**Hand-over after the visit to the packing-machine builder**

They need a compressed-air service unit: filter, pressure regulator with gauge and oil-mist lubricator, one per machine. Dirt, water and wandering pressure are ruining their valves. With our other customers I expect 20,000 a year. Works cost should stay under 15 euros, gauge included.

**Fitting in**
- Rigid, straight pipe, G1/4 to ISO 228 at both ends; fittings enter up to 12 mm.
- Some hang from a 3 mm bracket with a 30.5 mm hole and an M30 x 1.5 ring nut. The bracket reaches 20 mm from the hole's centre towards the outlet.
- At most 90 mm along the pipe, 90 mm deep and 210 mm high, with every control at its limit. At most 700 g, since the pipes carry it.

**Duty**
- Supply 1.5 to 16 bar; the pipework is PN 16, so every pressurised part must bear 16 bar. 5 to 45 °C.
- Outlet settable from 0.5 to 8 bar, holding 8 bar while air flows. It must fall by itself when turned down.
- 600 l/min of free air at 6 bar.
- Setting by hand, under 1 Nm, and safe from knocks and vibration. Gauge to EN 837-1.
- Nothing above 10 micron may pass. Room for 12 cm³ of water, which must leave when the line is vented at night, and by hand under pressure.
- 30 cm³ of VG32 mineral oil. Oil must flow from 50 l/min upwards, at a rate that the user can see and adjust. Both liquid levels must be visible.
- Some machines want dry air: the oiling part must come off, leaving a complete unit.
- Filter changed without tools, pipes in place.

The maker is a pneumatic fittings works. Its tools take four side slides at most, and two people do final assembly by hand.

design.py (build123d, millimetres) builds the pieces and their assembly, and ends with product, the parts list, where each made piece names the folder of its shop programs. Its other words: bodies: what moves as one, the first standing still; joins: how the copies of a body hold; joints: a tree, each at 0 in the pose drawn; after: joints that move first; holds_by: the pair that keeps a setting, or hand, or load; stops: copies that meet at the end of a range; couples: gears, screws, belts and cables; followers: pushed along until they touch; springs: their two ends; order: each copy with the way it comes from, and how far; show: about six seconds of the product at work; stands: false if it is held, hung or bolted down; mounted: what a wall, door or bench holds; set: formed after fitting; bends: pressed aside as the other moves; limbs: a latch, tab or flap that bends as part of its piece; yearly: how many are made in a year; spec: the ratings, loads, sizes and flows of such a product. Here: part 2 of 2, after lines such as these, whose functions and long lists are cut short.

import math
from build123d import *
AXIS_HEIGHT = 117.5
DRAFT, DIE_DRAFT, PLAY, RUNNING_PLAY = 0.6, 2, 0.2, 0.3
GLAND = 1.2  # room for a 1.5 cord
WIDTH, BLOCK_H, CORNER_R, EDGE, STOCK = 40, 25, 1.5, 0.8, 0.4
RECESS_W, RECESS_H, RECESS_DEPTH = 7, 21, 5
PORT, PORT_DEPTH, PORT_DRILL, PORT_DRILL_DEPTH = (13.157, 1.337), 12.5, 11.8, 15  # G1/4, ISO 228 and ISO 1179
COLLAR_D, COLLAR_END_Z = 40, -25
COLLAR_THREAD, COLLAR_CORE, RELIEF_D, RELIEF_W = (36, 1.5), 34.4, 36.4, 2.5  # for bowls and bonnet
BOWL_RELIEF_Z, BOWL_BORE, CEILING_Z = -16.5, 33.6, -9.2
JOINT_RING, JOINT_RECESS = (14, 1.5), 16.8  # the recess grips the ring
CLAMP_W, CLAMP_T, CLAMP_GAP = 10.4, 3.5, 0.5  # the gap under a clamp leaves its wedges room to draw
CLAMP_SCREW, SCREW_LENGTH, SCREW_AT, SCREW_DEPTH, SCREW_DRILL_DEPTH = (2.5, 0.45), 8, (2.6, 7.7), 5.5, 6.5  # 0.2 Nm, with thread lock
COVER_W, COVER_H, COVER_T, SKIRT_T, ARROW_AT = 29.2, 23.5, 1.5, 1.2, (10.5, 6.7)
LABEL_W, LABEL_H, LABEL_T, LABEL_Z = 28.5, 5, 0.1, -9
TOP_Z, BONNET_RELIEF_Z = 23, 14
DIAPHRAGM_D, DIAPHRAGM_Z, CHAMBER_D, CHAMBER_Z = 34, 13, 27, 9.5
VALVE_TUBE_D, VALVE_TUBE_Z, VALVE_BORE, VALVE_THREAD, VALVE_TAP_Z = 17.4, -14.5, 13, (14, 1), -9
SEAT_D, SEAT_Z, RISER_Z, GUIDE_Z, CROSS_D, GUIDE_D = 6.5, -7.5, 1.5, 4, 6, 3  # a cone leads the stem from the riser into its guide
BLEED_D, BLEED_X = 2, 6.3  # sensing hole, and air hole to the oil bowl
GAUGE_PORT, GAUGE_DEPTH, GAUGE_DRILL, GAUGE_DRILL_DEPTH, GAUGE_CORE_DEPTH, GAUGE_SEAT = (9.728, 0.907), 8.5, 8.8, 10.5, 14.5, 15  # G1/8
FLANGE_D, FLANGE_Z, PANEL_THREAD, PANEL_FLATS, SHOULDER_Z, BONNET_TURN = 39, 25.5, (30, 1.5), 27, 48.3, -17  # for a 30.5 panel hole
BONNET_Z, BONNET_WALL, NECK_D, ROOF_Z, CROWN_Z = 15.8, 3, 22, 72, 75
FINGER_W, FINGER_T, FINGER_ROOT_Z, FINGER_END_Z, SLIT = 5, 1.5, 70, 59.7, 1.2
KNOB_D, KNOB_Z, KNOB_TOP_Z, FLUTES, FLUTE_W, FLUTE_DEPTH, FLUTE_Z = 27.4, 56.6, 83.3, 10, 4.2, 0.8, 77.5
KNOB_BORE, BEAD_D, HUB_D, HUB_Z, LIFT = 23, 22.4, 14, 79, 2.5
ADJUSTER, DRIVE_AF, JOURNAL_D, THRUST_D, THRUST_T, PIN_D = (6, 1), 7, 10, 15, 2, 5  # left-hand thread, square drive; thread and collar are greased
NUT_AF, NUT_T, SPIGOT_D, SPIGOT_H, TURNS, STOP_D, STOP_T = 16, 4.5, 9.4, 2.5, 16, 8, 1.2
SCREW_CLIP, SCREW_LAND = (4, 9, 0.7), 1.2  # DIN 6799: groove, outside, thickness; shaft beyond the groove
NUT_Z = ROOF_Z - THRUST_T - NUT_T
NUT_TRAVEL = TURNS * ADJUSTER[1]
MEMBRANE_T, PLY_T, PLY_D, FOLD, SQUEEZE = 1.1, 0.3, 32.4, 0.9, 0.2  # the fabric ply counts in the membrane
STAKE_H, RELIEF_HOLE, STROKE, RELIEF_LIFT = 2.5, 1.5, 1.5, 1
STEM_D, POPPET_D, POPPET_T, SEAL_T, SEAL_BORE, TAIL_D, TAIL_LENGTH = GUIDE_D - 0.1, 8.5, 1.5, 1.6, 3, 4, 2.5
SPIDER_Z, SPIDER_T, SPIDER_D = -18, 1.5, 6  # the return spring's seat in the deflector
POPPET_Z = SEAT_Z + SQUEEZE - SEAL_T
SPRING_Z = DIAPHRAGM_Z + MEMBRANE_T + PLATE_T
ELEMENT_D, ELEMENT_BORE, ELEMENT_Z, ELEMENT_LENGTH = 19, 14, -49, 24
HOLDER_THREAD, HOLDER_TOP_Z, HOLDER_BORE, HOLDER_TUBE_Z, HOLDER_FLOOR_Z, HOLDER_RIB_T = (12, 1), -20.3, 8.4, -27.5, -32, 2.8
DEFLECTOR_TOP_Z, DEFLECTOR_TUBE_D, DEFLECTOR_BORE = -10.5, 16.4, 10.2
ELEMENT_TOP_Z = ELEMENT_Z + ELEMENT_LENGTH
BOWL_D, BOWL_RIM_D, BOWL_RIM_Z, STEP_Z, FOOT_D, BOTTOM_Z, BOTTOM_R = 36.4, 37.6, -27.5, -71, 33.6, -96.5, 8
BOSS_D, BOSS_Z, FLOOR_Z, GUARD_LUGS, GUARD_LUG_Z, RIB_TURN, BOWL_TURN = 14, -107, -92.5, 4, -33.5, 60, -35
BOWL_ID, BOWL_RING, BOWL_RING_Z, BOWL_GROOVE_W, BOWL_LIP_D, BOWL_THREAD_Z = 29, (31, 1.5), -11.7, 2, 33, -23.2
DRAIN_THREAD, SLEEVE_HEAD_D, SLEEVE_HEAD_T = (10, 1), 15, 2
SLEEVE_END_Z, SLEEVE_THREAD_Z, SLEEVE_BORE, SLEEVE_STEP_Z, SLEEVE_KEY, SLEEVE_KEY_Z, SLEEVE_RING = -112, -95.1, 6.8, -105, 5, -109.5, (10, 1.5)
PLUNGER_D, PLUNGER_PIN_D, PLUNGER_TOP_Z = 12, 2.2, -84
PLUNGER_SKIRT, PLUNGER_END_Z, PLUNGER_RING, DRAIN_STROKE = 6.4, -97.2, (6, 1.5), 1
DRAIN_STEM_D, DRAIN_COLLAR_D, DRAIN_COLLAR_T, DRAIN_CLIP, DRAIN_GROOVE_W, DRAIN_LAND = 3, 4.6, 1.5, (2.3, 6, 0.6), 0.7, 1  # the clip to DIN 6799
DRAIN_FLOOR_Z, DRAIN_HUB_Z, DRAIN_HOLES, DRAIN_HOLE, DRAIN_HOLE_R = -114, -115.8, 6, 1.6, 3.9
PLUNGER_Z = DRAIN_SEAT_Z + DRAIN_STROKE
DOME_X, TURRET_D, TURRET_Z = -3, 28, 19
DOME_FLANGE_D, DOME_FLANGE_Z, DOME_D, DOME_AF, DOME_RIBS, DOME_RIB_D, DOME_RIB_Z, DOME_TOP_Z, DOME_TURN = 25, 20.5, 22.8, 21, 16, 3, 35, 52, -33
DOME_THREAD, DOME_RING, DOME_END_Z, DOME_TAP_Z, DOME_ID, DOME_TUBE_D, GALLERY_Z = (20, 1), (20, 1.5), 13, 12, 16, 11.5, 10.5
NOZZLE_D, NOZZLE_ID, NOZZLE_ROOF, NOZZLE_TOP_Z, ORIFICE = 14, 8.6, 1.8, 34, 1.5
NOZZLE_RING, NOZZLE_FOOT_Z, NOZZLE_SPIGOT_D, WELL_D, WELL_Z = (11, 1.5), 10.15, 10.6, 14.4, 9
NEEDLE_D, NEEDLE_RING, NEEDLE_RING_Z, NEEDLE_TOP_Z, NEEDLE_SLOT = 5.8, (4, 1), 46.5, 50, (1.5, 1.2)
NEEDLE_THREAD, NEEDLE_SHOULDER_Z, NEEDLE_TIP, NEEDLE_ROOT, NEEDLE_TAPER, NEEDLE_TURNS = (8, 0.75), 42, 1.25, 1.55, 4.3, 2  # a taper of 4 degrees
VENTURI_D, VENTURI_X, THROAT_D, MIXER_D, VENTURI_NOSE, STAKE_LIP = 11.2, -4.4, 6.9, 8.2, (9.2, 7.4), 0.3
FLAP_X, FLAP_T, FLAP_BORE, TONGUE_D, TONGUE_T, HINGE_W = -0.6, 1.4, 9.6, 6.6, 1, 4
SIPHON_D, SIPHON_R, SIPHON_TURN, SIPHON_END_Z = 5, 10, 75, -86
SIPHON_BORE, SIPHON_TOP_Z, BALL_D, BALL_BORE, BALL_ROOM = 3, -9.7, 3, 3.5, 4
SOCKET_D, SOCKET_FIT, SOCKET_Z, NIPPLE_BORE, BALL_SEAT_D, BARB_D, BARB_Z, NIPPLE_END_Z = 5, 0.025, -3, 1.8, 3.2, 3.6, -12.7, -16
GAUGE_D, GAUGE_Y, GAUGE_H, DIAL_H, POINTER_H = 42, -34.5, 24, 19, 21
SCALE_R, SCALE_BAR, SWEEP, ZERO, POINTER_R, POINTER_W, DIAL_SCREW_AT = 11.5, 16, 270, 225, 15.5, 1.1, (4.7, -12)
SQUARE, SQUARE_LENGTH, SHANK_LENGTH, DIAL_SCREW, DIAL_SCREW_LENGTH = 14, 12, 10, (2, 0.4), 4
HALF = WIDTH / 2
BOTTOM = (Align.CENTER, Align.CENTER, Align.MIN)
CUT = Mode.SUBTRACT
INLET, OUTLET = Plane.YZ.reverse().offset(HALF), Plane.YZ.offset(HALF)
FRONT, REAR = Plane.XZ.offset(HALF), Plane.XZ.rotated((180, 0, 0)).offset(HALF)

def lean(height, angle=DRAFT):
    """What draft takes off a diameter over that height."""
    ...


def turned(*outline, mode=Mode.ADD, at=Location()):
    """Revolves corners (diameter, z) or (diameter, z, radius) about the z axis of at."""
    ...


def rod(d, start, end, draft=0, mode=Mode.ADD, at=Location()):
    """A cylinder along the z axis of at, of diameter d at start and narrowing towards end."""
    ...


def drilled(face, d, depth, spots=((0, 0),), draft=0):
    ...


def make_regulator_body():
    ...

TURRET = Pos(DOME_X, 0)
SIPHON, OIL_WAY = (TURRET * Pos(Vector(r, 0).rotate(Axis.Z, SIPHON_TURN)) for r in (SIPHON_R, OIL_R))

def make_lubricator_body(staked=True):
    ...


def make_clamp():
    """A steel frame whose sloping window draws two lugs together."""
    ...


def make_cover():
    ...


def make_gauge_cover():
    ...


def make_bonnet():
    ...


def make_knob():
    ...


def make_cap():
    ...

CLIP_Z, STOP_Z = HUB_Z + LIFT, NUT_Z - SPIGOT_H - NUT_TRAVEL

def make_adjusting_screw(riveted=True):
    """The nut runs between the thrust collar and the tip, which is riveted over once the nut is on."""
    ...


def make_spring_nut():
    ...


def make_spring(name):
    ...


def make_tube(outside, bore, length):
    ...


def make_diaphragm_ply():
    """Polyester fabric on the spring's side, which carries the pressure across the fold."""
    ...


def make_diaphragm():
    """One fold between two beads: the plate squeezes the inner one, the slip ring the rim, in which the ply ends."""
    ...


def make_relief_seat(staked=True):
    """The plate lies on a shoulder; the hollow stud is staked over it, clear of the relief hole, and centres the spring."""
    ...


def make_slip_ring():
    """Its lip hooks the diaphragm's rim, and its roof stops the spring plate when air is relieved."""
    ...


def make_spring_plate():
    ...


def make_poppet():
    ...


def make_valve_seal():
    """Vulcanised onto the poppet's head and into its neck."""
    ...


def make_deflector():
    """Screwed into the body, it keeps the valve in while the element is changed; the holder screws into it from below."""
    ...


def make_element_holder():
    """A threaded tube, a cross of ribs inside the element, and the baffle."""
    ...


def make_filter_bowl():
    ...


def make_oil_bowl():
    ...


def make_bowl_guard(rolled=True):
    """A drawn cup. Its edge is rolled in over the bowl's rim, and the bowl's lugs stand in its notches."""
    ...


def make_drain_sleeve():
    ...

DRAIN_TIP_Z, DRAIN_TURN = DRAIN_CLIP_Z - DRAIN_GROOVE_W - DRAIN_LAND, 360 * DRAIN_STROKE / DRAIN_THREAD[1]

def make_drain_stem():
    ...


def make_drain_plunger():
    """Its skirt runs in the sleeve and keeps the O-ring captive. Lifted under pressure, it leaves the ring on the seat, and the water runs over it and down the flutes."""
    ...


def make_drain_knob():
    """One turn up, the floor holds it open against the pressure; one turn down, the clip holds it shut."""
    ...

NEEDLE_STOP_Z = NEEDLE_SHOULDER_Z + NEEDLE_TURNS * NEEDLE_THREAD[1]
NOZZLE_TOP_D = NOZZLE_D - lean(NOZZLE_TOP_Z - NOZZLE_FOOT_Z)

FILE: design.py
def make_sight_dome():
    d, core, height = DOME_THREAD[0], DOME_D - 1.2, DOME_TOP_Z - DOME_RIB_Z
    moat, bottom = core - 3.6, DOME_RIB_Z + 2.5
    with BuildPart() as dome:
        with BuildSketch(Plane.XY.offset(DOME_FLANGE_Z)):
            RegularPolygon(DOME_AF / 2, 6, major_radius=False)
            Circle(DOME_D / 2 + 0.2, mode=Mode.INTERSECT)
        extrude(amount=DOME_RIB_Z - DOME_FLANGE_Z)
        turned((0, DOME_END_Z), (d - 1.2, DOME_END_Z), (d, DOME_END_Z + 0.6), (d, TURRET_Z), (DOME_FLANGE_D, TURRET_Z), (DOME_FLANGE_D, DOME_FLANGE_Z, 0.7), (0, DOME_FLANGE_Z))
        rod(core, DOME_RIB_Z, DOME_TOP_Z, DRAFT)
        for place in PolarLocations((DOME_D - DOME_RIB_D) / 2, DOME_RIBS):
            rod(DOME_RIB_D, DOME_RIB_Z, DOME_TOP_Z, DRAFT, at=place)
        turned((DOME_TUBE_D, bottom, 0.8), (moat, bottom, 0.8), (moat + lean(height), DOME_TOP_Z), (DOME_TUBE_D - lean(height), DOME_TOP_Z), mode=CUT)
        turned((0, DOME_END_Z), (DOME_ID, DOME_END_Z), (DOME_ID - lean(DOME_RIB_Z - DOME_END_Z), DOME_RIB_Z, 0.8), (NEEDLE_THREAD[0], DOME_RIB_Z),
               (NEEDLE_THREAD[0], NEEDLE_STOP_Z), (NEEDLE_D + 0.6, NEEDLE_STOP_Z), (NEEDLE_D, NEEDLE_STOP_Z + 0.8),
               (NEEDLE_D, NEEDLE_TOP_Z - 1), (NEEDLE_D + 2, NEEDLE_TOP_Z), (NEEDLE_D + 2.2, DOME_TOP_Z), (0, DOME_TOP_Z), mode=CUT)
        guide = (NOZZLE_TOP_D + PLAY) / 2
        with BuildSketch(*[Plane(place * Plane.XZ.location) for place in PolarLocations(0, 3)]):  # ribs that centre the nozzle under the needle
            Polygon((guide, DOME_RIB_Z), (guide + 0.05, DOME_RIB_Z - 4), (DOME_ID / 2, DOME_RIB_Z - 7), (DOME_ID / 2, DOME_RIB_Z), align=None)
        extrude(amount=0.6, both=True)
    return dome.part


def make_drip_nozzle():
    """A cup upside down; oil rises round it and drips from its spout. The spigot at its foot backs the O-ring."""
    end, under = WELL_Z + 0.4, NOZZLE_TOP_Z - NOZZLE_ROOF
    with BuildPart() as nozzle:
        turned((NOZZLE_ID, end), (NOZZLE_SPIGOT_D, end), (NOZZLE_SPIGOT_D, NOZZLE_FOOT_Z), (NOZZLE_D, NOZZLE_FOOT_Z), (NOZZLE_TOP_D, NOZZLE_TOP_Z, 1),
               (ORIFICE, NOZZLE_TOP_Z), (ORIFICE, under), (ORIFICE + 0.2, under - 4), (ORIFICE + 2.2, under - 4), (ORIFICE + 2.6, under, 0.4),
               (NOZZLE_ID - lean(under - end), under, 0.5))
        with BuildSketch(Plane.XY.offset(NOZZLE_TOP_Z)):  # pads on which the dome bears
            with PolarLocations(NEEDLE_THREAD[0] / 2 + 1, 3):
                Rectangle(1.3, 2)
        extrude(amount=DOME_RIB_Z - NOZZLE_TOP_Z)
    return nozzle.part


# One turn from where it stands, the taper shuts the orifice; two turns the other way, the shoulder stops it.
NEEDLE_TIP_Z = NOZZLE_TOP_Z + NEEDLE_THREAD[1] - NEEDLE_TAPER * (ORIFICE - NEEDLE_TIP) / (NEEDLE_ROOT - NEEDLE_TIP)
NEEDLE_HEAD, NEEDLE_GROOVE, NEEDLE_GROOVE_W = NEEDLE_D - 0.15, NEEDLE_D - 1.6 * NEEDLE_RING[1], 1.3 * NEEDLE_RING[1]
NEEDLE = [(NEEDLE_TIP, NEEDLE_TIP_Z), (NEEDLE_ROOT, NEEDLE_TIP_Z + NEEDLE_TAPER), (NEEDLE_THREAD[0] - 1, NEEDLE_TIP_Z + NEEDLE_TAPER),
          (NEEDLE_THREAD[0], NEEDLE_TIP_Z + NEEDLE_TAPER + 0.5), (NEEDLE_THREAD[0], NEEDLE_SHOULDER_Z), (NEEDLE_HEAD, NEEDLE_SHOULDER_Z), (NEEDLE_HEAD, NEEDLE_TOP_Z)]


def make_needle():
    low, high = NEEDLE_RING_Z - NEEDLE_GROOVE_W / 2, NEEDLE_RING_Z + NEEDLE_GROOVE_W / 2
    with BuildPart() as needle:
        turned((0, NEEDLE_TIP_Z), *NEEDLE, (0, NEEDLE_TOP_Z))
        turned((NEEDLE_GROOVE, low), (NEEDLE_D, low), (NEEDLE_D, high), (NEEDLE_GROOVE, high), mode=CUT)
        with Locations((0, 0, NEEDLE_TOP_Z)):
            Box(NEEDLE_D, NEEDLE_SLOT[0], 2 * NEEDLE_SLOT[1], mode=CUT)
    return needle.part


def make_venturi():
    """Its nose carries the flap in, by the hinge in its gap, and lands on the body's shoulder; that sets the squeeze of the flap's rim."""
    length, (nose, mouth) = FLAP_X - VENTURI_X, VENTURI_NOSE
    face = length - GLAND
    with BuildPart() as venturi:
        turned((FLAP_BORE - 0.6, 0), (VENTURI_D + 0.1, 0), (VENTURI_D + 0.1, face - 0.6), (VENTURI_D - 0.3, face), (nose, face), (nose, length),
               (mouth, length), (mouth, face), (THROAT_D, face), (THROAT_D, face - 1, 1.5))
        with BuildSketch(Plane.XY.offset(face)):
            Rectangle(HINGE_W, VENTURI_D / 2, align=(Align.CENTER, Align.MAX))
        extrude(amount=GLAND, mode=CUT)
    return venturi.part


def make_flap():
    """A rim with a thinner tongue that stands on a hinge at its bottom; the tongue is smaller than the throat, so that air can also flow back."""
    with BuildPart() as flap:
        with BuildSketch() as tongue:
            Circle(TONGUE_D / 2)
            Rectangle(HINGE_W, FLAP_BORE / 2, align=(Align.CENTER, Align.MAX))
            fillet(tongue.vertices().filter_by_position(Axis.Y, -TONGUE_D / 2, -1), 0.8)
        extrude(amount=TONGUE_T / 2, both=True)
        with BuildSketch():
            Circle(VENTURI_D / 2 - 0.05)
            Circle(FLAP_BORE / 2, mode=CUT)
        extrude(amount=FLAP_T / 2, both=True)
    return flap.part


# From the ball's seat down: lead, shank that is pressed into the body, neck and barb for the tube.
NIPPLE = [(SOCKET_D - 0.4, SOCKET_Z), (SOCKET_D + SOCKET_FIT, SOCKET_Z - 1.2), (SOCKET_D + SOCKET_FIT, SIPHON_TOP_Z), (SIPHON_BORE + 0.1, SIPHON_TOP_Z), (SIPHON_BORE + 0.1, BARB_Z),
          (BARB_D, BARB_Z), (SIPHON_BORE - 0.2, NIPPLE_END_Z)]


def make_siphon_nipple():
    with BuildPart() as nipple:
        turned((BALL_SEAT_D, SOCKET_Z), *NIPPLE, (NIPPLE_BORE, NIPPLE_END_Z), (NIPPLE_BORE, SOCKET_Z - (BALL_SEAT_D - NIPPLE_BORE) / 2))
    return nipple.part


def make_siphon_tube():
    return make_tube(SIPHON_D, SIPHON_BORE, SIPHON_TOP_Z - SIPHON_END_Z)


# Bought parts
def make_o_ring(ring):
    with BuildPart() as o_ring:
        Torus((ring[0] + ring[1]) / 2, ring[1] / 2)
    return o_ring.part


def make_clip(size):
    groove, outside, thickness = size
    with BuildPart() as clip:
        with BuildSketch():
            Circle(outside / 2)
            Circle(groove / 2, mode=CUT)
            Rectangle(outside, 0.85 * groove, align=(Align.MIN, Align.CENTER), mode=CUT)
        extrude(amount=thickness)
    return clip.part


def make_clamp_screw():
    d = CLAMP_SCREW[0]
    with BuildPart() as screw:
        turned((0, -SCREW_LENGTH), (d - 0.6, -SCREW_LENGTH), (d, 0.3 - SCREW_LENGTH), (d, 0), (1.8 * d, 0), (1.8 * d, d, 0.25), (0, d))
        with BuildSketch(Plane.XY.offset(d)):
            RegularPolygon(1, 6, major_radius=False)
        extrude(amount=-1.4, mode=CUT)
    return screw.part


def make_ball():
    with BuildPart() as ball:
        Sphere(BALL_D / 2)
    return ball.part


def make_label():
    with BuildPart() as label:
        Box(LABEL_W, LABEL_H, LABEL_T, align=BOTTOM)
    return label.part


def make_gauge_socket():
    with BuildPart() as socket:
        Box(SQUARE, SQUARE, SQUARE_LENGTH, align=(Align.CENTER, Align.CENTER, Align.MAX))
        rod(GAUGE_PORT[0], 0, -SQUARE_LENGTH - SHANK_LENGTH)
        rod(BLEED_D, -SQUARE_LENGTH, -SQUARE_LENGTH - SHANK_LENGTH, mode=CUT)
    return socket.part


GAUGE_BORE = GAUGE_D - 1.4
DIAL_SCREW_SPOTS = [(side * DIAL_SCREW_AT[0], DIAL_SCREW_AT[1]) for side in (-1, 1)]


def window_catches():
    with BuildPart() as catches:
        turned((GAUGE_BORE - 1, DIAL_H + 1), (GAUGE_BORE, DIAL_H + 1), (GAUGE_D, GAUGE_H - 2), (GAUGE_BORE - 1, GAUGE_H - 2))
        Box(2 * GAUGE_D, 5, 2 * GAUGE_H, mode=Mode.INTERSECT)
    return catches.part


def make_gauge_case():
    with BuildPart() as case:
        turned((0, 0), (GAUGE_D, 0, 1.5), (GAUGE_D, GAUGE_H - 1), (GAUGE_BORE, GAUGE_H - 1), (GAUGE_BORE, DIAL_H - 0.6), (0, DIAL_H - 0.6))
        add(window_catches(), mode=CUT)
        drilled(Plane.XY.offset(DIAL_H), DIAL_SCREW[0], DIAL_SCREW_LENGTH + 1, DIAL_SCREW_SPOTS)
    return case.part


def make_gauge_window():
    with BuildPart() as window:
        turned((0, GAUGE_H), (GAUGE_D, GAUGE_H, 0.5), (GAUGE_D, GAUGE_H - 1), (GAUGE_BORE, GAUGE_H - 1), (GAUGE_BORE, DIAL_H), (GAUGE_BORE - 2.4, DIAL_H),
               (GAUGE_BORE - 2.4, GAUGE_H - 1), (0, GAUGE_H - 1))
        add(window_catches())
    return window.part


def make_gauge_dial():
    per_bar, per_psi = SWEEP / SCALE_BAR, SWEEP / SCALE_BAR / 14.5
    with BuildPart() as dial:
        rod(GAUGE_BORE, DIAL_H - 0.6, DIAL_H)
        with BuildSketch(Plane.XY.offset(DIAL_H)):
            for step, count, start, length, width in ((per_bar / 2, 33, SCALE_R, 0.9, 0.25), (2 * per_bar, 9, SCALE_R, 2, 0.45), (25 * per_psi, 10, SCALE_R - 2.2, 1.5, 0.6)):
                with PolarLocations(start, count, ZERO, -step * count):
                    Rectangle(length, width, align=(Align.MIN, Align.CENTER))
        extrude(amount=-0.3, mode=CUT)
        Hole(0.8)
        with Locations(*DIAL_SCREW_SPOTS):
            Hole(DIAL_SCREW[0] / 2 + 0.1)
        rod(1, DIAL_H, POINTER_H + 0.5, at=Rot(0, 0, ZERO) * Pos(POINTER_R - 2, POINTER_W / 2 + 0.5))  # stop pin
    return dial.part


def make_gauge_pointer():
    with BuildPart() as pointer:
        with BuildSketch(Plane.XY.offset(POINTER_H).rotated((0, 0, ZERO))):
            Circle(2.6)
            Rectangle(POINTER_R, POINTER_W, align=(Align.MIN, Align.CENTER))
            Polygon((-2, 0.9), (-7, 2.6), (-7.7, 0), (-7, -2.6), (-2, -0.9), align=None)
        extrude(amount=0.4)
        rod(3.4, POINTER_H, POINTER_H + 1, 20)
        rod(1.5, DIAL_H - 0.6, POINTER_H)
    return pointer.part


def make_dial_screw():
    with BuildPart() as screw:
        turned((0, 0), (3.6, 0), (3.6, 1.1, 0.7), (0, 1.1))
        rod(DIAL_SCREW[0], 0, -DIAL_SCREW_LENGTH)
        with PolarLocations(0, 2, 0, 180), Locations((0, 0, 1.1)):
            Box(2, 0.5, 1.2, mode=CUT)
    return screw.part


REGULATOR, LUBRICATOR = Pos(0, 0, AXIS_HEIGHT), Pos(WIDTH, 0, AXIS_HEIGHT)
BONNET, DOME = REGULATOR * Rot(0, 0, BONNET_TURN), LUBRICATOR * TURRET * Rot(0, 0, DOME_TURN)
GAUGE = REGULATOR * Plane.XZ.offset(-GAUGE_Y).location
CLAMPS = [REGULATOR * Pos(HALF, 0) * face.offset(CLAMP_GAP - RECESS_DEPTH).location for face in (FRONT, REAR)]
ALONG_FLOW = Plane.YZ.location
BALL_Z = SOCKET_Z - BALL_SEAT_D / 2 + BALL_D / math.sqrt(2)


def up(z):
    return Pos(0, 0, z)


if __name__ == "__main__":
    clamp, clamp_screw, cover, label, dial_screw = make_clamp(), make_clamp_screw(), make_cover(), make_label(), make_dial_screw()
    bowl_ring, guard = make_o_ring(BOWL_RING), make_bowl_guard()
    assembly = Compound(children=[
        REGULATOR * make_regulator_body(),  # Regulator body-1
        BONNET * make_bonnet(),  # Bonnet-1
        BONNET * make_knob(),  # Knob-1
        BONNET * up(KNOB_TOP_Z) * make_cap(),  # Cap-1
        BONNET * make_adjusting_screw(),  # Adjusting screw-1
        BONNET * up(CLIP_Z) * make_clip(SCREW_CLIP),  # Screw clip-1
        BONNET * up(NUT_Z) * make_spring_nut(),  # Spring nut-1
        REGULATOR * up(SPRING_Z) * make_spring("control"),  # Control spring-1
        REGULATOR * up(DIAPHRAGM_Z) * make_slip_ring(),  # Slip ring-1
        REGULATOR * up(DIAPHRAGM_Z) * make_diaphragm(),  # Diaphragm-1
        REGULATOR * up(DIAPHRAGM_Z) * make_diaphragm_ply(),  # Diaphragm ply-1
        REGULATOR * up(DIAPHRAGM_Z) * make_relief_seat(),  # Relief seat-1
        REGULATOR * up(DIAPHRAGM_Z + MEMBRANE_T) * make_spring_plate(),  # Spring plate-1
        REGULATOR * up(POPPET_Z) * make_poppet(),  # Poppet-1
        REGULATOR * up(POPPET_Z) * make_valve_seal(),  # Valve seal-1
        REGULATOR * up(SPIDER_Z) * make_spring("return"),  # Return spring-1
        REGULATOR * make_deflector(),  # Deflector-1
        REGULATOR * up(ELEMENT_Z) * make_tube(ELEMENT_D, ELEMENT_BORE, ELEMENT_LENGTH),  # Filter element-1
        REGULATOR * make_element_holder(),  # Element holder-1
        REGULATOR * Rot(0, 0, BOWL_TURN) * make_filter_bowl(),  # Filter bowl-1
        *[unit * up(BOWL_RING_Z) * bowl_ring for unit in (REGULATOR, LUBRICATOR)],  # Bowl O-ring
        *[unit * Rot(0, 0, BOWL_TURN) * guard for unit in (REGULATOR, LUBRICATOR)],  # Bowl guard
        REGULATOR * make_drain_sleeve(),  # Drain sleeve-1
        REGULATOR * up(FLOOR_Z - GLAND / 2) * make_o_ring(SLEEVE_RING),  # Sleeve O-ring-1
        REGULATOR * up(PLUNGER_Z) * make_drain_plunger(),  # Drain plunger-1
        REGULATOR * up(PLUNGER_Z) * make_drain_stem(),  # Drain stem-1
        REGULATOR * up(PLUNGER_Z + GLAND / 2) * make_o_ring(PLUNGER_RING),  # Plunger O-ring-1
        REGULATOR * up(SLEEVE_STEP_Z) * make_spring("drain"),  # Drain spring-1
        REGULATOR * make_drain_knob(),  # Drain knob-1
        REGULATOR * up(DRAIN_HUB_Z - DRAIN_CLIP[2]) * make_clip(DRAIN_CLIP),  # Drain clip-1
        LUBRICATOR * make_lubricator_body(),  # Lubricator body-1
        LUBRICATOR * Pos(FLAP_X - GLAND / 2, 0) * ALONG_FLOW * make_flap(),  # Flap-1
        LUBRICATOR * Pos(VENTURI_X, 0) * ALONG_FLOW * make_venturi(),  # Venturi-1
        LUBRICATOR * SIPHON * up(BALL_Z) * make_ball(),  # Check ball-1
        LUBRICATOR * SIPHON * make_siphon_nipple(),  # Siphon nipple-1
        LUBRICATOR * SIPHON * up(SIPHON_END_Z) * make_siphon_tube(),  # Siphon tube-1
        LUBRICATOR * Rot(0, 0, BOWL_TURN) * make_oil_bowl(),  # Oil bowl-1
        DOME * make_sight_dome(),  # Sight dome-1
        DOME * up(TURRET_Z - GLAND / 2) * make_o_ring(DOME_RING),  # Dome O-ring-1
        DOME * make_drip_nozzle(),  # Drip nozzle-1
        DOME * up((WELL_Z + NOZZLE_FOOT_Z) / 2) * make_o_ring(NOZZLE_RING),  # Nozzle O-ring-1
        DOME * make_needle(),  # Needle-1
        DOME * up(NEEDLE_RING_Z) * make_o_ring(NEEDLE_RING),  # Needle O-ring-1
        REGULATOR * Pos(HALF - GLAND / 2, 0) * ALONG_FLOW * make_o_ring(JOINT_RING),  # Joint O-ring-1
        *[place * clamp for place in CLAMPS],  # Clamp
        *[place * Pos(-side * SCREW_AT[0], side * SCREW_AT[1], CLAMP_T) * clamp_screw for place in CLAMPS for side in (-1, 1)],  # Clamp screw
        REGULATOR * FRONT.location * make_gauge_cover(),  # Gauge cover-1
        *[unit * face.location * cover for unit, face in ((LUBRICATOR, FRONT), (REGULATOR, REAR), (LUBRICATOR, REAR))],  # Cover
        *[unit * FRONT.location * Pos(0, LABEL_Z, COVER_T) * label for unit in (REGULATOR, LUBRICATOR)],  # Type label
        GAUGE * make_gauge_socket(),  # Gauge socket-1
        GAUGE * make_gauge_case(),  # Gauge case-1
        GAUGE * make_gauge_dial(),  # Gauge dial-1
        *[GAUGE * Pos(*at, DIAL_H) * dial_screw for at in DIAL_SCREW_SPOTS],  # Dial screw
        GAUGE * make_gauge_pointer(),  # Gauge pointer-1
        GAUGE * make_gauge_window(),  # Gauge window-1
    ])


def spot(place, z=0):
    return list((place * up(z)).position)


def thread(male, size, start, end, place=Location()):
    return {"male": male, "d": size[0], "pitch": size[1], "from": spot(place, start), "to": spot(place, end)}


BLOCK_THREADS = [thread(False, COLLAR_THREAD, COLLAR_END_Z, BOWL_RELIEF_Z), *[thread(False, PORT, 0, -PORT_DEPTH, face.location) for face in (INLET, OUTLET)]]
THREADS = {
    "Regulator body": [*BLOCK_THREADS, thread(False, COLLAR_THREAD, TOP_Z, BONNET_RELIEF_Z + RELIEF_W), thread(False, VALVE_THREAD, VALVE_TUBE_Z, VALVE_TAP_Z),
                       thread(False, GAUGE_PORT, 0, -GAUGE_DEPTH, FRONT.location)],
    "Lubricator body": [*BLOCK_THREADS, thread(False, DOME_THREAD, TURRET_Z - GLAND, DOME_TAP_Z, TURRET)],
    "Bonnet": [thread(True, COLLAR_THREAD, BONNET_Z, TOP_Z), thread(True, PANEL_THREAD, SHOULDER_Z, FLANGE_Z)],
    "Adjusting screw": [thread(True, ADJUSTER, STOP_Z, ROOF_Z - THRUST_T - 1)],
    "Spring nut": [thread(False, ADJUSTER, -SPIGOT_H, NUT_T - 1)],
    "Deflector": [thread(True, VALVE_THREAD, DEFLECTOR_TOP_Z, VALVE_TUBE_Z), thread(False, HOLDER_THREAD, ELEMENT_TOP_Z, SPIDER_Z - SPIDER_T)],
    "Element holder": [thread(True, HOLDER_THREAD, HOLDER_TOP_Z, ELEMENT_TOP_Z - 1)],
    "Filter bowl": [thread(True, COLLAR_THREAD, BOWL_RELIEF_Z, BOWL_THREAD_Z), thread(False, DRAIN_THREAD, BOTTOM_Z, BOSS_Z)],
    "Oil bowl": [thread(True, COLLAR_THREAD, BOWL_RELIEF_Z, BOWL_THREAD_Z)],
    "Drain sleeve": [thread(True, DRAIN_THREAD, SLEEVE_END_Z, SLEEVE_THREAD_Z)],
    "Drain knob": [thread(False, DRAIN_THREAD, BOSS_Z - DRAIN_STROKE, DRAIN_FLOOR_Z)],
    "Sight dome": [thread(True, DOME_THREAD, DOME_END_Z, TURRET_Z - GLAND), thread(False, NEEDLE_THREAD, DOME_RIB_Z, NEEDLE_STOP_Z)],
    "Needle": [thread(True, NEEDLE_THREAD, NEEDLE[2][1], NEEDLE_SHOULDER_Z)],
}
ACETAL, BLACK = "acetal (POM)", "#161616 plastic"
MADE = {  # material, finish
    "Regulator body": ("zinc", "black paint"), "Lubricator body": ("zinc", "black paint"), "Clamp": ("alloy steel 42CrMo4", "blackened steel"),
    "Cover": ("ABS", BLACK), "Gauge cover": ("ABS", BLACK),
    "Bonnet": (ACETAL, BLACK), "Knob": (ACETAL, BLACK), "Cap": (ACETAL, "#707070 plastic"),
    "Adjusting screw": ("cold-heading steel C10C", "zinc steel"), "Spring nut": ("cold-heading steel C10C", "zinc steel"),
    "Control spring": ("spring steel", "blackened steel"), "Return spring": ("stainless steel 304", "stainless steel"), "Drain spring": ("stainless steel 304", "stainless steel"),
    "Slip ring": (ACETAL, "white plastic"), "Diaphragm": ("rubber NBR", "black rubber"), "Relief seat": (ACETAL, "white plastic"), "Spring plate": ("steel DC01", "zinc steel"),
    "Diaphragm ply": ("fabric", "white fabric"), "Poppet": ("brass C360", "brass"), "Valve seal": ("rubber NBR", "black rubber"),
    "Deflector": (ACETAL, "white plastic"), "Element holder": (ACETAL, BLACK), "Filter bowl": ("PC", "clear"), "Oil bowl": ("PC", "clear"),
    "Bowl guard": ("aluminium 5052-H32", "black paint"),
    "Drain sleeve": ("brass C360", "nickel"), "Drain plunger": (ACETAL, BLACK), "Drain stem": ("stainless steel 304", "stainless steel"), "Drain knob": (ACETAL, BLACK),
    "Flap": ("rubber NBR", "black rubber"), "Venturi": (ACETAL, "white plastic"), "Siphon tube": ("TPU", BLACK), "Needle": ("brass C360", "brass"),
    "Siphon nipple": ("brass C360", "brass"), "Sight dome": ("PC", "clear"), "Drip nozzle": ("PC", "clear"),
}
SET_AFTER_FITTING = ("Adjusting screw", "Relief seat", "Lubricator body", "Bowl guard")
RINGS = {"Bowl": BOWL_RING, "Sleeve": SLEEVE_RING, "Plunger": PLUNGER_RING, "Dome": DOME_RING, "Nozzle": NOZZLE_RING, "Needle": NEEDLE_RING, "Joint": JOINT_RING}
GAUGE_UNIT = "pressure gauge 40 mm, 0-16 bar, G1/8 back, EN 837-1"
UP, DOWN, FORE, AFT, UPSTREAM = [0, 0, 1], [0, 0, -1], [0, -1, 0], [0, 1, 0], [-1, 0, 0]


def put(way, travel, *copies):
    return [{"put": [copy], "from": way, "travel": travel} for copy in copies]


def group(name, first, *steps):
    return [{"group": name, "steps": [{"put": [first]}, *[step for some in steps for step in some]]}]


def fingers(angle):
    return {"front finger": angle, "rear finger": angle}


FINGER_BEND = 3  # degrees, as the knob's bead rides over the nubs
CLIP_WAY = list(Vector(-1, 0, 0).rotate(Axis.Z, BONNET_TURN))

product = {
    "name": "Filter-regulator-lubricator unit G1/4",
    "yearly": 20000,
    "pieces": {
        **{name: {"folder": name.lower().replace(" ", "_"), "material": material, "finish": finish, "threads": THREADS.get(name, []), "set": name in SET_AFTER_FITTING}
           for name, (material, finish) in MADE.items()},
        **{f"{name} O-ring": {"bought": f"ORING {bore}x{cord}", "material": "rubber NBR"} for name, (bore, cord) in RINGS.items()},
        "Screw clip": {"bought": "DIN6799 4"}, "Drain clip": {"bought": "DIN6799 2.3", "material": "stainless spring steel 301", "finish": "stainless steel"},
        "Clamp screw": {"bought": "ISO4762 M2.5x8", "finish": "blackened steel"}, "Check ball": {"bought": "BALL 3", "material": "stainless steel 304"},
        "Filter element": {"bought": "porous sintered polyethylene filter element 5 micron, 19 x 14 x 24", "material": "HDPE", "finish": "white plastic", "grams": 2},
        "Type label": {"bought": "self-adhesive polyester label 28.5 x 5", "material": "PET", "finish": "#c8c8c8 plastic"},
        "Gauge socket": {"bought": GAUGE_UNIT, "material": "brass C360", "finish": "brass", "grams": 25,
                         "threads": [thread(True, GAUGE_PORT, -SQUARE_LENGTH - SHANK_LENGTH, -SQUARE_LENGTH)]},
        "Gauge case": {"bought": GAUGE_UNIT, "material": "steel DC01", "finish": "black paint", "grams": 45,
                       "threads": [thread(False, DIAL_SCREW, DIAL_H - 0.6, DIAL_H - DIAL_SCREW_LENGTH - 1, Pos(*at)) for at in DIAL_SCREW_SPOTS]},
        "Gauge dial": {"bought": GAUGE_UNIT, "material": "aluminium 5052-H32", "finish": "black paint"},
        "Dial screw": {"bought": GAUGE_UNIT, "material": "brass C360", "finish": "brass", "threads": [thread(True, DIAL_SCREW, -DIAL_SCREW_LENGTH, 0)]},
        "Gauge pointer": {"bought": GAUGE_UNIT, "material": "aluminium 5052-H32", "finish": "white paint"},
        "Gauge window": {"bought": GAUGE_UNIT, "material": "PC", "finish": "clear"},
    },
    "bodies": {
        "frame": ["Regulator body-1"],
        "screw": ["Adjusting screw-1", "Screw clip-1"],
        "knob": ["Knob-1", "Cap-1"],
        "nut": ["Spring nut-1"],
        "plate": ["Relief seat-1", "Spring plate-1"],
        "poppet": ["Poppet-1", "Valve seal-1"],
        "drain knob": ["Drain knob-1"],
        "plunger": ["Drain plunger-1", "Drain stem-1", "Plunger O-ring-1", "Drain clip-1"],
        "needle": ["Needle-1", "Needle O-ring-1"],
        "ball": ["Check ball-1"],
        "pointer": ["Gauge pointer-1"],
    },
    "joins": [
        ["Cap-1", "Knob-1", "snap"], ["Relief seat-1", "Spring plate-1", "stake"], ["Gauge window-1", "Gauge case-1", "snap"],
        ["Diaphragm-1", "Diaphragm ply-1", "overmould"], ["Valve seal-1", "Poppet-1", "overmould"], ["Drain plunger-1", "Drain stem-1", "overmould"],
        ["Venturi-1", "Lubricator body-1", "press"], ["Lubricator body-1", "Venturi-1", "stake"],
        ["Siphon nipple-1", "Lubricator body-1", "press"], ["Siphon tube-1", "Siphon nipple-1", "press"],
        ["Bowl guard-1", "Filter bowl-1", "stake"], ["Bowl guard-2", "Oil bowl-1", "stake"],
        ["Gauge socket-1", "Regulator body-1", "glue"],  # screwed in, with a thread sealant that cures and keeps the dial upright
        ["Gauge cover-1", "Regulator body-1", "glue"], ["Cover-1", "Lubricator body-1", "glue"],
        ["Cover-2", "Regulator body-1", "glue"], ["Cover-3", "Lubricator body-1", "glue"],
        ["Type label-1", "Gauge cover-1", "glue"], ["Type label-2", "Cover-1", "glue"],
    ],
    "joints": [
        {"name": "setting", "type": "hinge", "on": "frame", "moves": "screw", "at": spot(BONNET, ROOF_Z), "axis": DOWN, "range": [0, 360 * TURNS],
         "after": {"unlock": LIFT}, "holds_by": ["Knob-1", "Bonnet-1"]},
        # No hand moves the fingers first: the knob's bead cams them aside, and they spring back behind it
        {"name": "unlock", "type": "slide", "on": "screw", "moves": "knob", "at": spot(BONNET, HUB_Z), "axis": UP, "range": [0, LIFT], "after": fingers(FINGER_BEND),
         "holds_by": ["Knob-1", "Bonnet-1"]},
        {"name": "nut", "type": "slide", "on": "frame", "moves": "nut", "at": spot(BONNET, NUT_Z), "axis": DOWN, "range": [0, NUT_TRAVEL]},
        # Spring and outlet pressure move the diaphragm at any setting, with the knob up or down
        {"name": "diaphragm", "type": "slide", "on": "frame", "moves": "plate", "at": spot(REGULATOR, DIAPHRAGM_Z), "axis": DOWN, "range": [-RELIEF_LIFT, STROKE],
         "after": {"unlock": LIFT, "setting": 720}, "holds_by": "load"},
        {"name": "poppet", "type": "slide", "on": "frame", "moves": "poppet", "at": spot(REGULATOR, GUIDE_Z), "axis": DOWN, "range": [0, STROKE]},
        {"name": "drain lock", "type": "screw", "on": "frame", "moves": "drain knob", "at": spot(REGULATOR, BOSS_Z), "axis": DOWN, "pitch": DRAIN_THREAD[1],
         "range": [-DRAIN_TURN, DRAIN_TURN]},
        {"name": "drain", "type": "slide", "on": "frame", "moves": "plunger", "at": spot(REGULATOR, BOSS_Z), "axis": DOWN, "range": [-DRAIN_STROKE, DRAIN_STROKE], "holds_by": "load"},
        {"name": "drip", "type": "screw", "on": "frame", "moves": "needle", "at": spot(DOME, NEEDLE_SHOULDER_Z), "axis": DOWN, "pitch": NEEDLE_THREAD[1],
         "range": [-360 * NEEDLE_TURNS, 360], "holds_by": ["Needle O-ring-1", "Sight dome-1"]},
        {"name": "check", "type": "slide", "on": "frame", "moves": "ball", "at": spot(LUBRICATOR * SIPHON, BALL_Z), "axis": UP,
         "range": [0, SOCKET_Z + BALL_ROOM - BALL_D / 2 - BALL_Z], "holds_by": "load"},
        {"name": "pointer", "type": "hinge", "on": "frame", "moves": "pointer", "at": spot(GAUGE, DIAL_H), "axis": AFT, "range": [0, SWEEP], "holds_by": "load"},
    ],
    "limbs": [
        *[{"name": name, "of": "Bonnet-1", "range": [0, FINGER_BEND],
           "box": [[-FINGER_W / 2 - 0.5, min(side * 9, side * 12), FINGER_END_Z - 0.5], [FINGER_W / 2 + 0.5, max(side * 9, side * 12), FINGER_ROOT_Z - 0.1]],
           "at": spot(BONNET * Pos(0, side * (NECK_D - FINGER_T) / 2), FINGER_ROOT_Z), "axis": [side * v for v in CLIP_WAY]}
          for name, side in (("front finger", -1), ("rear finger", 1))],
        {"name": "flap", "of": "Flap-1", "box": [[-TONGUE_D / 2 - 0.05, -TONGUE_D / 2, -1], [TONGUE_D / 2 + 0.05, TONGUE_D / 2 + 0.05, 1]],
         "at": spot(LUBRICATOR * Pos(FLAP_X - GLAND / 2, 0), -TONGUE_D / 2), "axis": AFT, "range": [0, 60]},  # backflow also bends it a little the other way
    ],
    "bends": [[layer, disc] for layer in ("Diaphragm-1", "Diaphragm ply-1") for disc in ("Relief seat-1", "Spring plate-1")],
    "couples": [{"follows": "nut", "drive": "setting", "ratio": ADJUSTER[1] / 360, "between": ["Spring nut-1", "Adjusting screw-1"], "left": True}],
    "followers": [{"joint": "poppet", "between": ["Poppet-1", "Relief seat-1"], "toward": -1}, {"joint": "drain", "between": ["Drain clip-1", "Drain knob-1"], "toward": -1}],
    "stops": [
        {"joint": "nut", "at": 0, "between": ["Spring nut-1", "Adjusting screw-1"]}, {"joint": "nut", "at": NUT_TRAVEL, "between": ["Spring nut-1", "Adjusting screw-1"]},
        {"joint": "unlock", "at": 0, "between": ["Knob-1", "Bonnet-1"]}, {"joint": "unlock", "at": LIFT, "between": ["Knob-1", "Screw clip-1"]},
        {"joint": "diaphragm", "at": -RELIEF_LIFT, "between": ["Spring plate-1", "Slip ring-1"]},
        {"joint": "diaphragm", "at": STROKE, "between": ["Relief seat-1", "Regulator body-1"]},
        {"joint": "drain lock", "at": -DRAIN_TURN, "between": ["Drain knob-1", "Filter bowl-1"]}, {"joint": "drain", "at": DRAIN_STROKE, "between": ["Drain plunger-1", "Drain sleeve-1"]},
        {"joint": "drip", "at": -360 * NEEDLE_TURNS, "between": ["Needle-1", "Sight dome-1"]}, {"joint": "drip", "at": 360, "between": ["Needle-1", "Drip nozzle-1"]},
        {"joint": "check", "at": 0, "between": ["Check ball-1", "Siphon nipple-1"]},
        {"joint": "pointer", "at": 0, "between": ["Gauge pointer-1", "Gauge dial-1"]},
    ],
    "springs": [
        {"copy": "Control spring-1", "from": ["plate", spot(REGULATOR, SPRING_Z)], "to": ["nut", spot(REGULATOR, NUT_Z)]},
        {"copy": "Return spring-1", "from": ["frame", spot(REGULATOR, SPIDER_Z)], "to": ["poppet", spot(REGULATOR, POPPET_Z - POPPET_T)]},
        {"copy": "Drain spring-1", "from": ["frame", spot(REGULATOR, SLEEVE_STEP_Z)], "to": ["plunger", spot(REGULATOR, PLUNGER_END_Z)]},
    ],
    "order": [
        {"put": ["Regulator body-1"]},
        *group("valve", "Poppet-1", put(UP, 30, "Valve seal-1")), *put(DOWN, 45, "@valve", "Return spring-1", "Deflector-1"),
        *group("filter", "Element holder-1", put(UP, 40, "Filter element-1")), *put(DOWN, 30, "@filter"),
        *group("membrane", "Diaphragm ply-1", put(DOWN, 5, "Diaphragm-1")),
        *group("diaphragm", "Relief seat-1", put(UP, 15, "@membrane", "Spring plate-1")), *put(UP, 20, "@diaphragm", "Slip ring-1", "Control spring-1"),
        *group("adjuster", "Adjusting screw-1", put(DOWN, 30, "Spring nut-1")), *put(UP, 30, "@adjuster"),
        *put(UP, 75, "Bonnet-1", "Knob-1"), *put(CLIP_WAY, 5, "Screw clip-1"), *put(UP, 10, "Cap-1"),
        *group("drain", "Drain stem-1", put(UP, 15, "Drain plunger-1"), put(DOWN, 35, "Plunger O-ring-1")),
        *group("filter bowl", "Filter bowl-1", put(DOWN, 90, "Bowl guard-1"), put(UP, 110, "Sleeve O-ring-1", "Drain sleeve-1", "Drain spring-1", "@drain", "Bowl O-ring-1"),
               put(DOWN, 30, "Drain knob-1"), put(UPSTREAM, 5, "Drain clip-1")),
        *put(DOWN, 60, "@filter bowl"),
        *group("needle", "Needle-1", put(UP, 8, "Needle O-ring-1")),
        *group("dome", "Sight dome-1", put(DOWN, 45, "@needle", "Dome O-ring-1")),
        *group("oil bowl", "Oil bowl-1", put(DOWN, 90, "Bowl guard-2"), put(UP, 10, "Bowl O-ring-2")),
        *group("venturi", "Venturi-1", put([1, 0, 0], 5, "Flap-1")),
        *group("lubricator", "Lubricator body-1", put(UPSTREAM, 25, "@venturi"), put(DOWN, 30, "Check ball-1", "Siphon nipple-1", "Siphon tube-1"),
               put(UP, 30, "Nozzle O-ring-1", "Drip nozzle-1", "@dome"), put(DOWN, 80, "@oil bowl")),
        *put([1, 0, 0], 20, "Joint O-ring-1", "@lubricator"),
        *put(FORE, 20, "Clamp-1", "Clamp screw-1", "Clamp screw-2"), *put(AFT, 20, "Clamp-2", "Clamp screw-3", "Clamp screw-4", "Cover-2", "Cover-3"),
        *put(FORE, 10, "Gauge cover-1", "Cover-1", "Type label-1", "Type label-2"),
        {"put": ["Gauge socket-1", "Gauge case-1", "Gauge dial-1", "Dial screw-1", "Dial screw-2", "Gauge pointer-1", "Gauge window-1"], "from": FORE, "travel": 20},
    ],
    "show": [
        {"move": {"drain": DRAIN_STROKE, **fingers(FINGER_BEND)}, "seconds": 0.3},
        {"move": {"unlock": LIFT}, "seconds": 0.4},
        {"move": fingers(0), "seconds": 0.1},
        {"move": {"setting": 1800, "diaphragm": STROKE, "pointer": 50}, "seconds": 3, "steady": True},
        {"move": fingers(FINGER_BEND), "seconds": 0.1},
        {"move": {"unlock": 0, "diaphragm": STROKE / 2, "flap": 50, "check": 1}, "seconds": 0.7},
        {"move": fingers(0), "seconds": 0.1},
        {"move": {"drip": -360, "drain lock": -DRAIN_TURN, "drain": 0}, "seconds": 1.3},
    ],
    "stands": False,
    "mounted": ["Regulator body-1"],  # it hangs by the pipes in both ports, or by the bonnet's neck in a panel
    "spec": {
        "size": [81, 80, 202], "grams": 660,
        "mates": [["Regulator body-1", "G1/4 port", [-HALF, 0, AXIS_HEIGHT], UPSTREAM], ["Lubricator body-1", "G1/4 port", [WIDTH + HALF, 0, AXIS_HEIGHT], [1, 0, 0]],
                  ["Regulator body-1", "G1/8 port", [0, -HALF, AXIS_HEIGHT], FORE], ["Bonnet-1", "M30x1.5"]],
        "loads": [{"in": copy, "bar": 16} for copy in ("Filter bowl-1", "Oil bowl-1", "Sight dome-1")],
        "work": [{"drive": "setting", "by": "hand", "out": "nut", "travel": NUT_TRAVEL, "newtons": 420}],
        "flows": [{"of": "air", "bar": 16, "in": [2 - HALF, 0, AXIS_HEIGHT], "out": [WIDTH + HALF - 2, 0, AXIS_HEIGHT], "bore": 4.2,  # the orifice for 750 l/min
                   "open": {"diaphragm": STROKE, "drain": DRAIN_STROKE, "flap": 60}, "shut": {"diaphragm": 0, "drain": DRAIN_STROKE}},
                  {"of": "water", "bar": 16, "in": spot(REGULATOR * Pos(PLUNGER_D - 2, 0), PLUNGER_Z), "out": spot(REGULATOR * Pos(DRAIN_HOLE_R, 0), DRAIN_FLOOR_Z - 0.4), "bore": 2,
                   "open": {"drain lock": -DRAIN_TURN, "drain": 0}, "shut": {"drain lock": DRAIN_TURN, "drain": DRAIN_STROKE}}],
    },
}
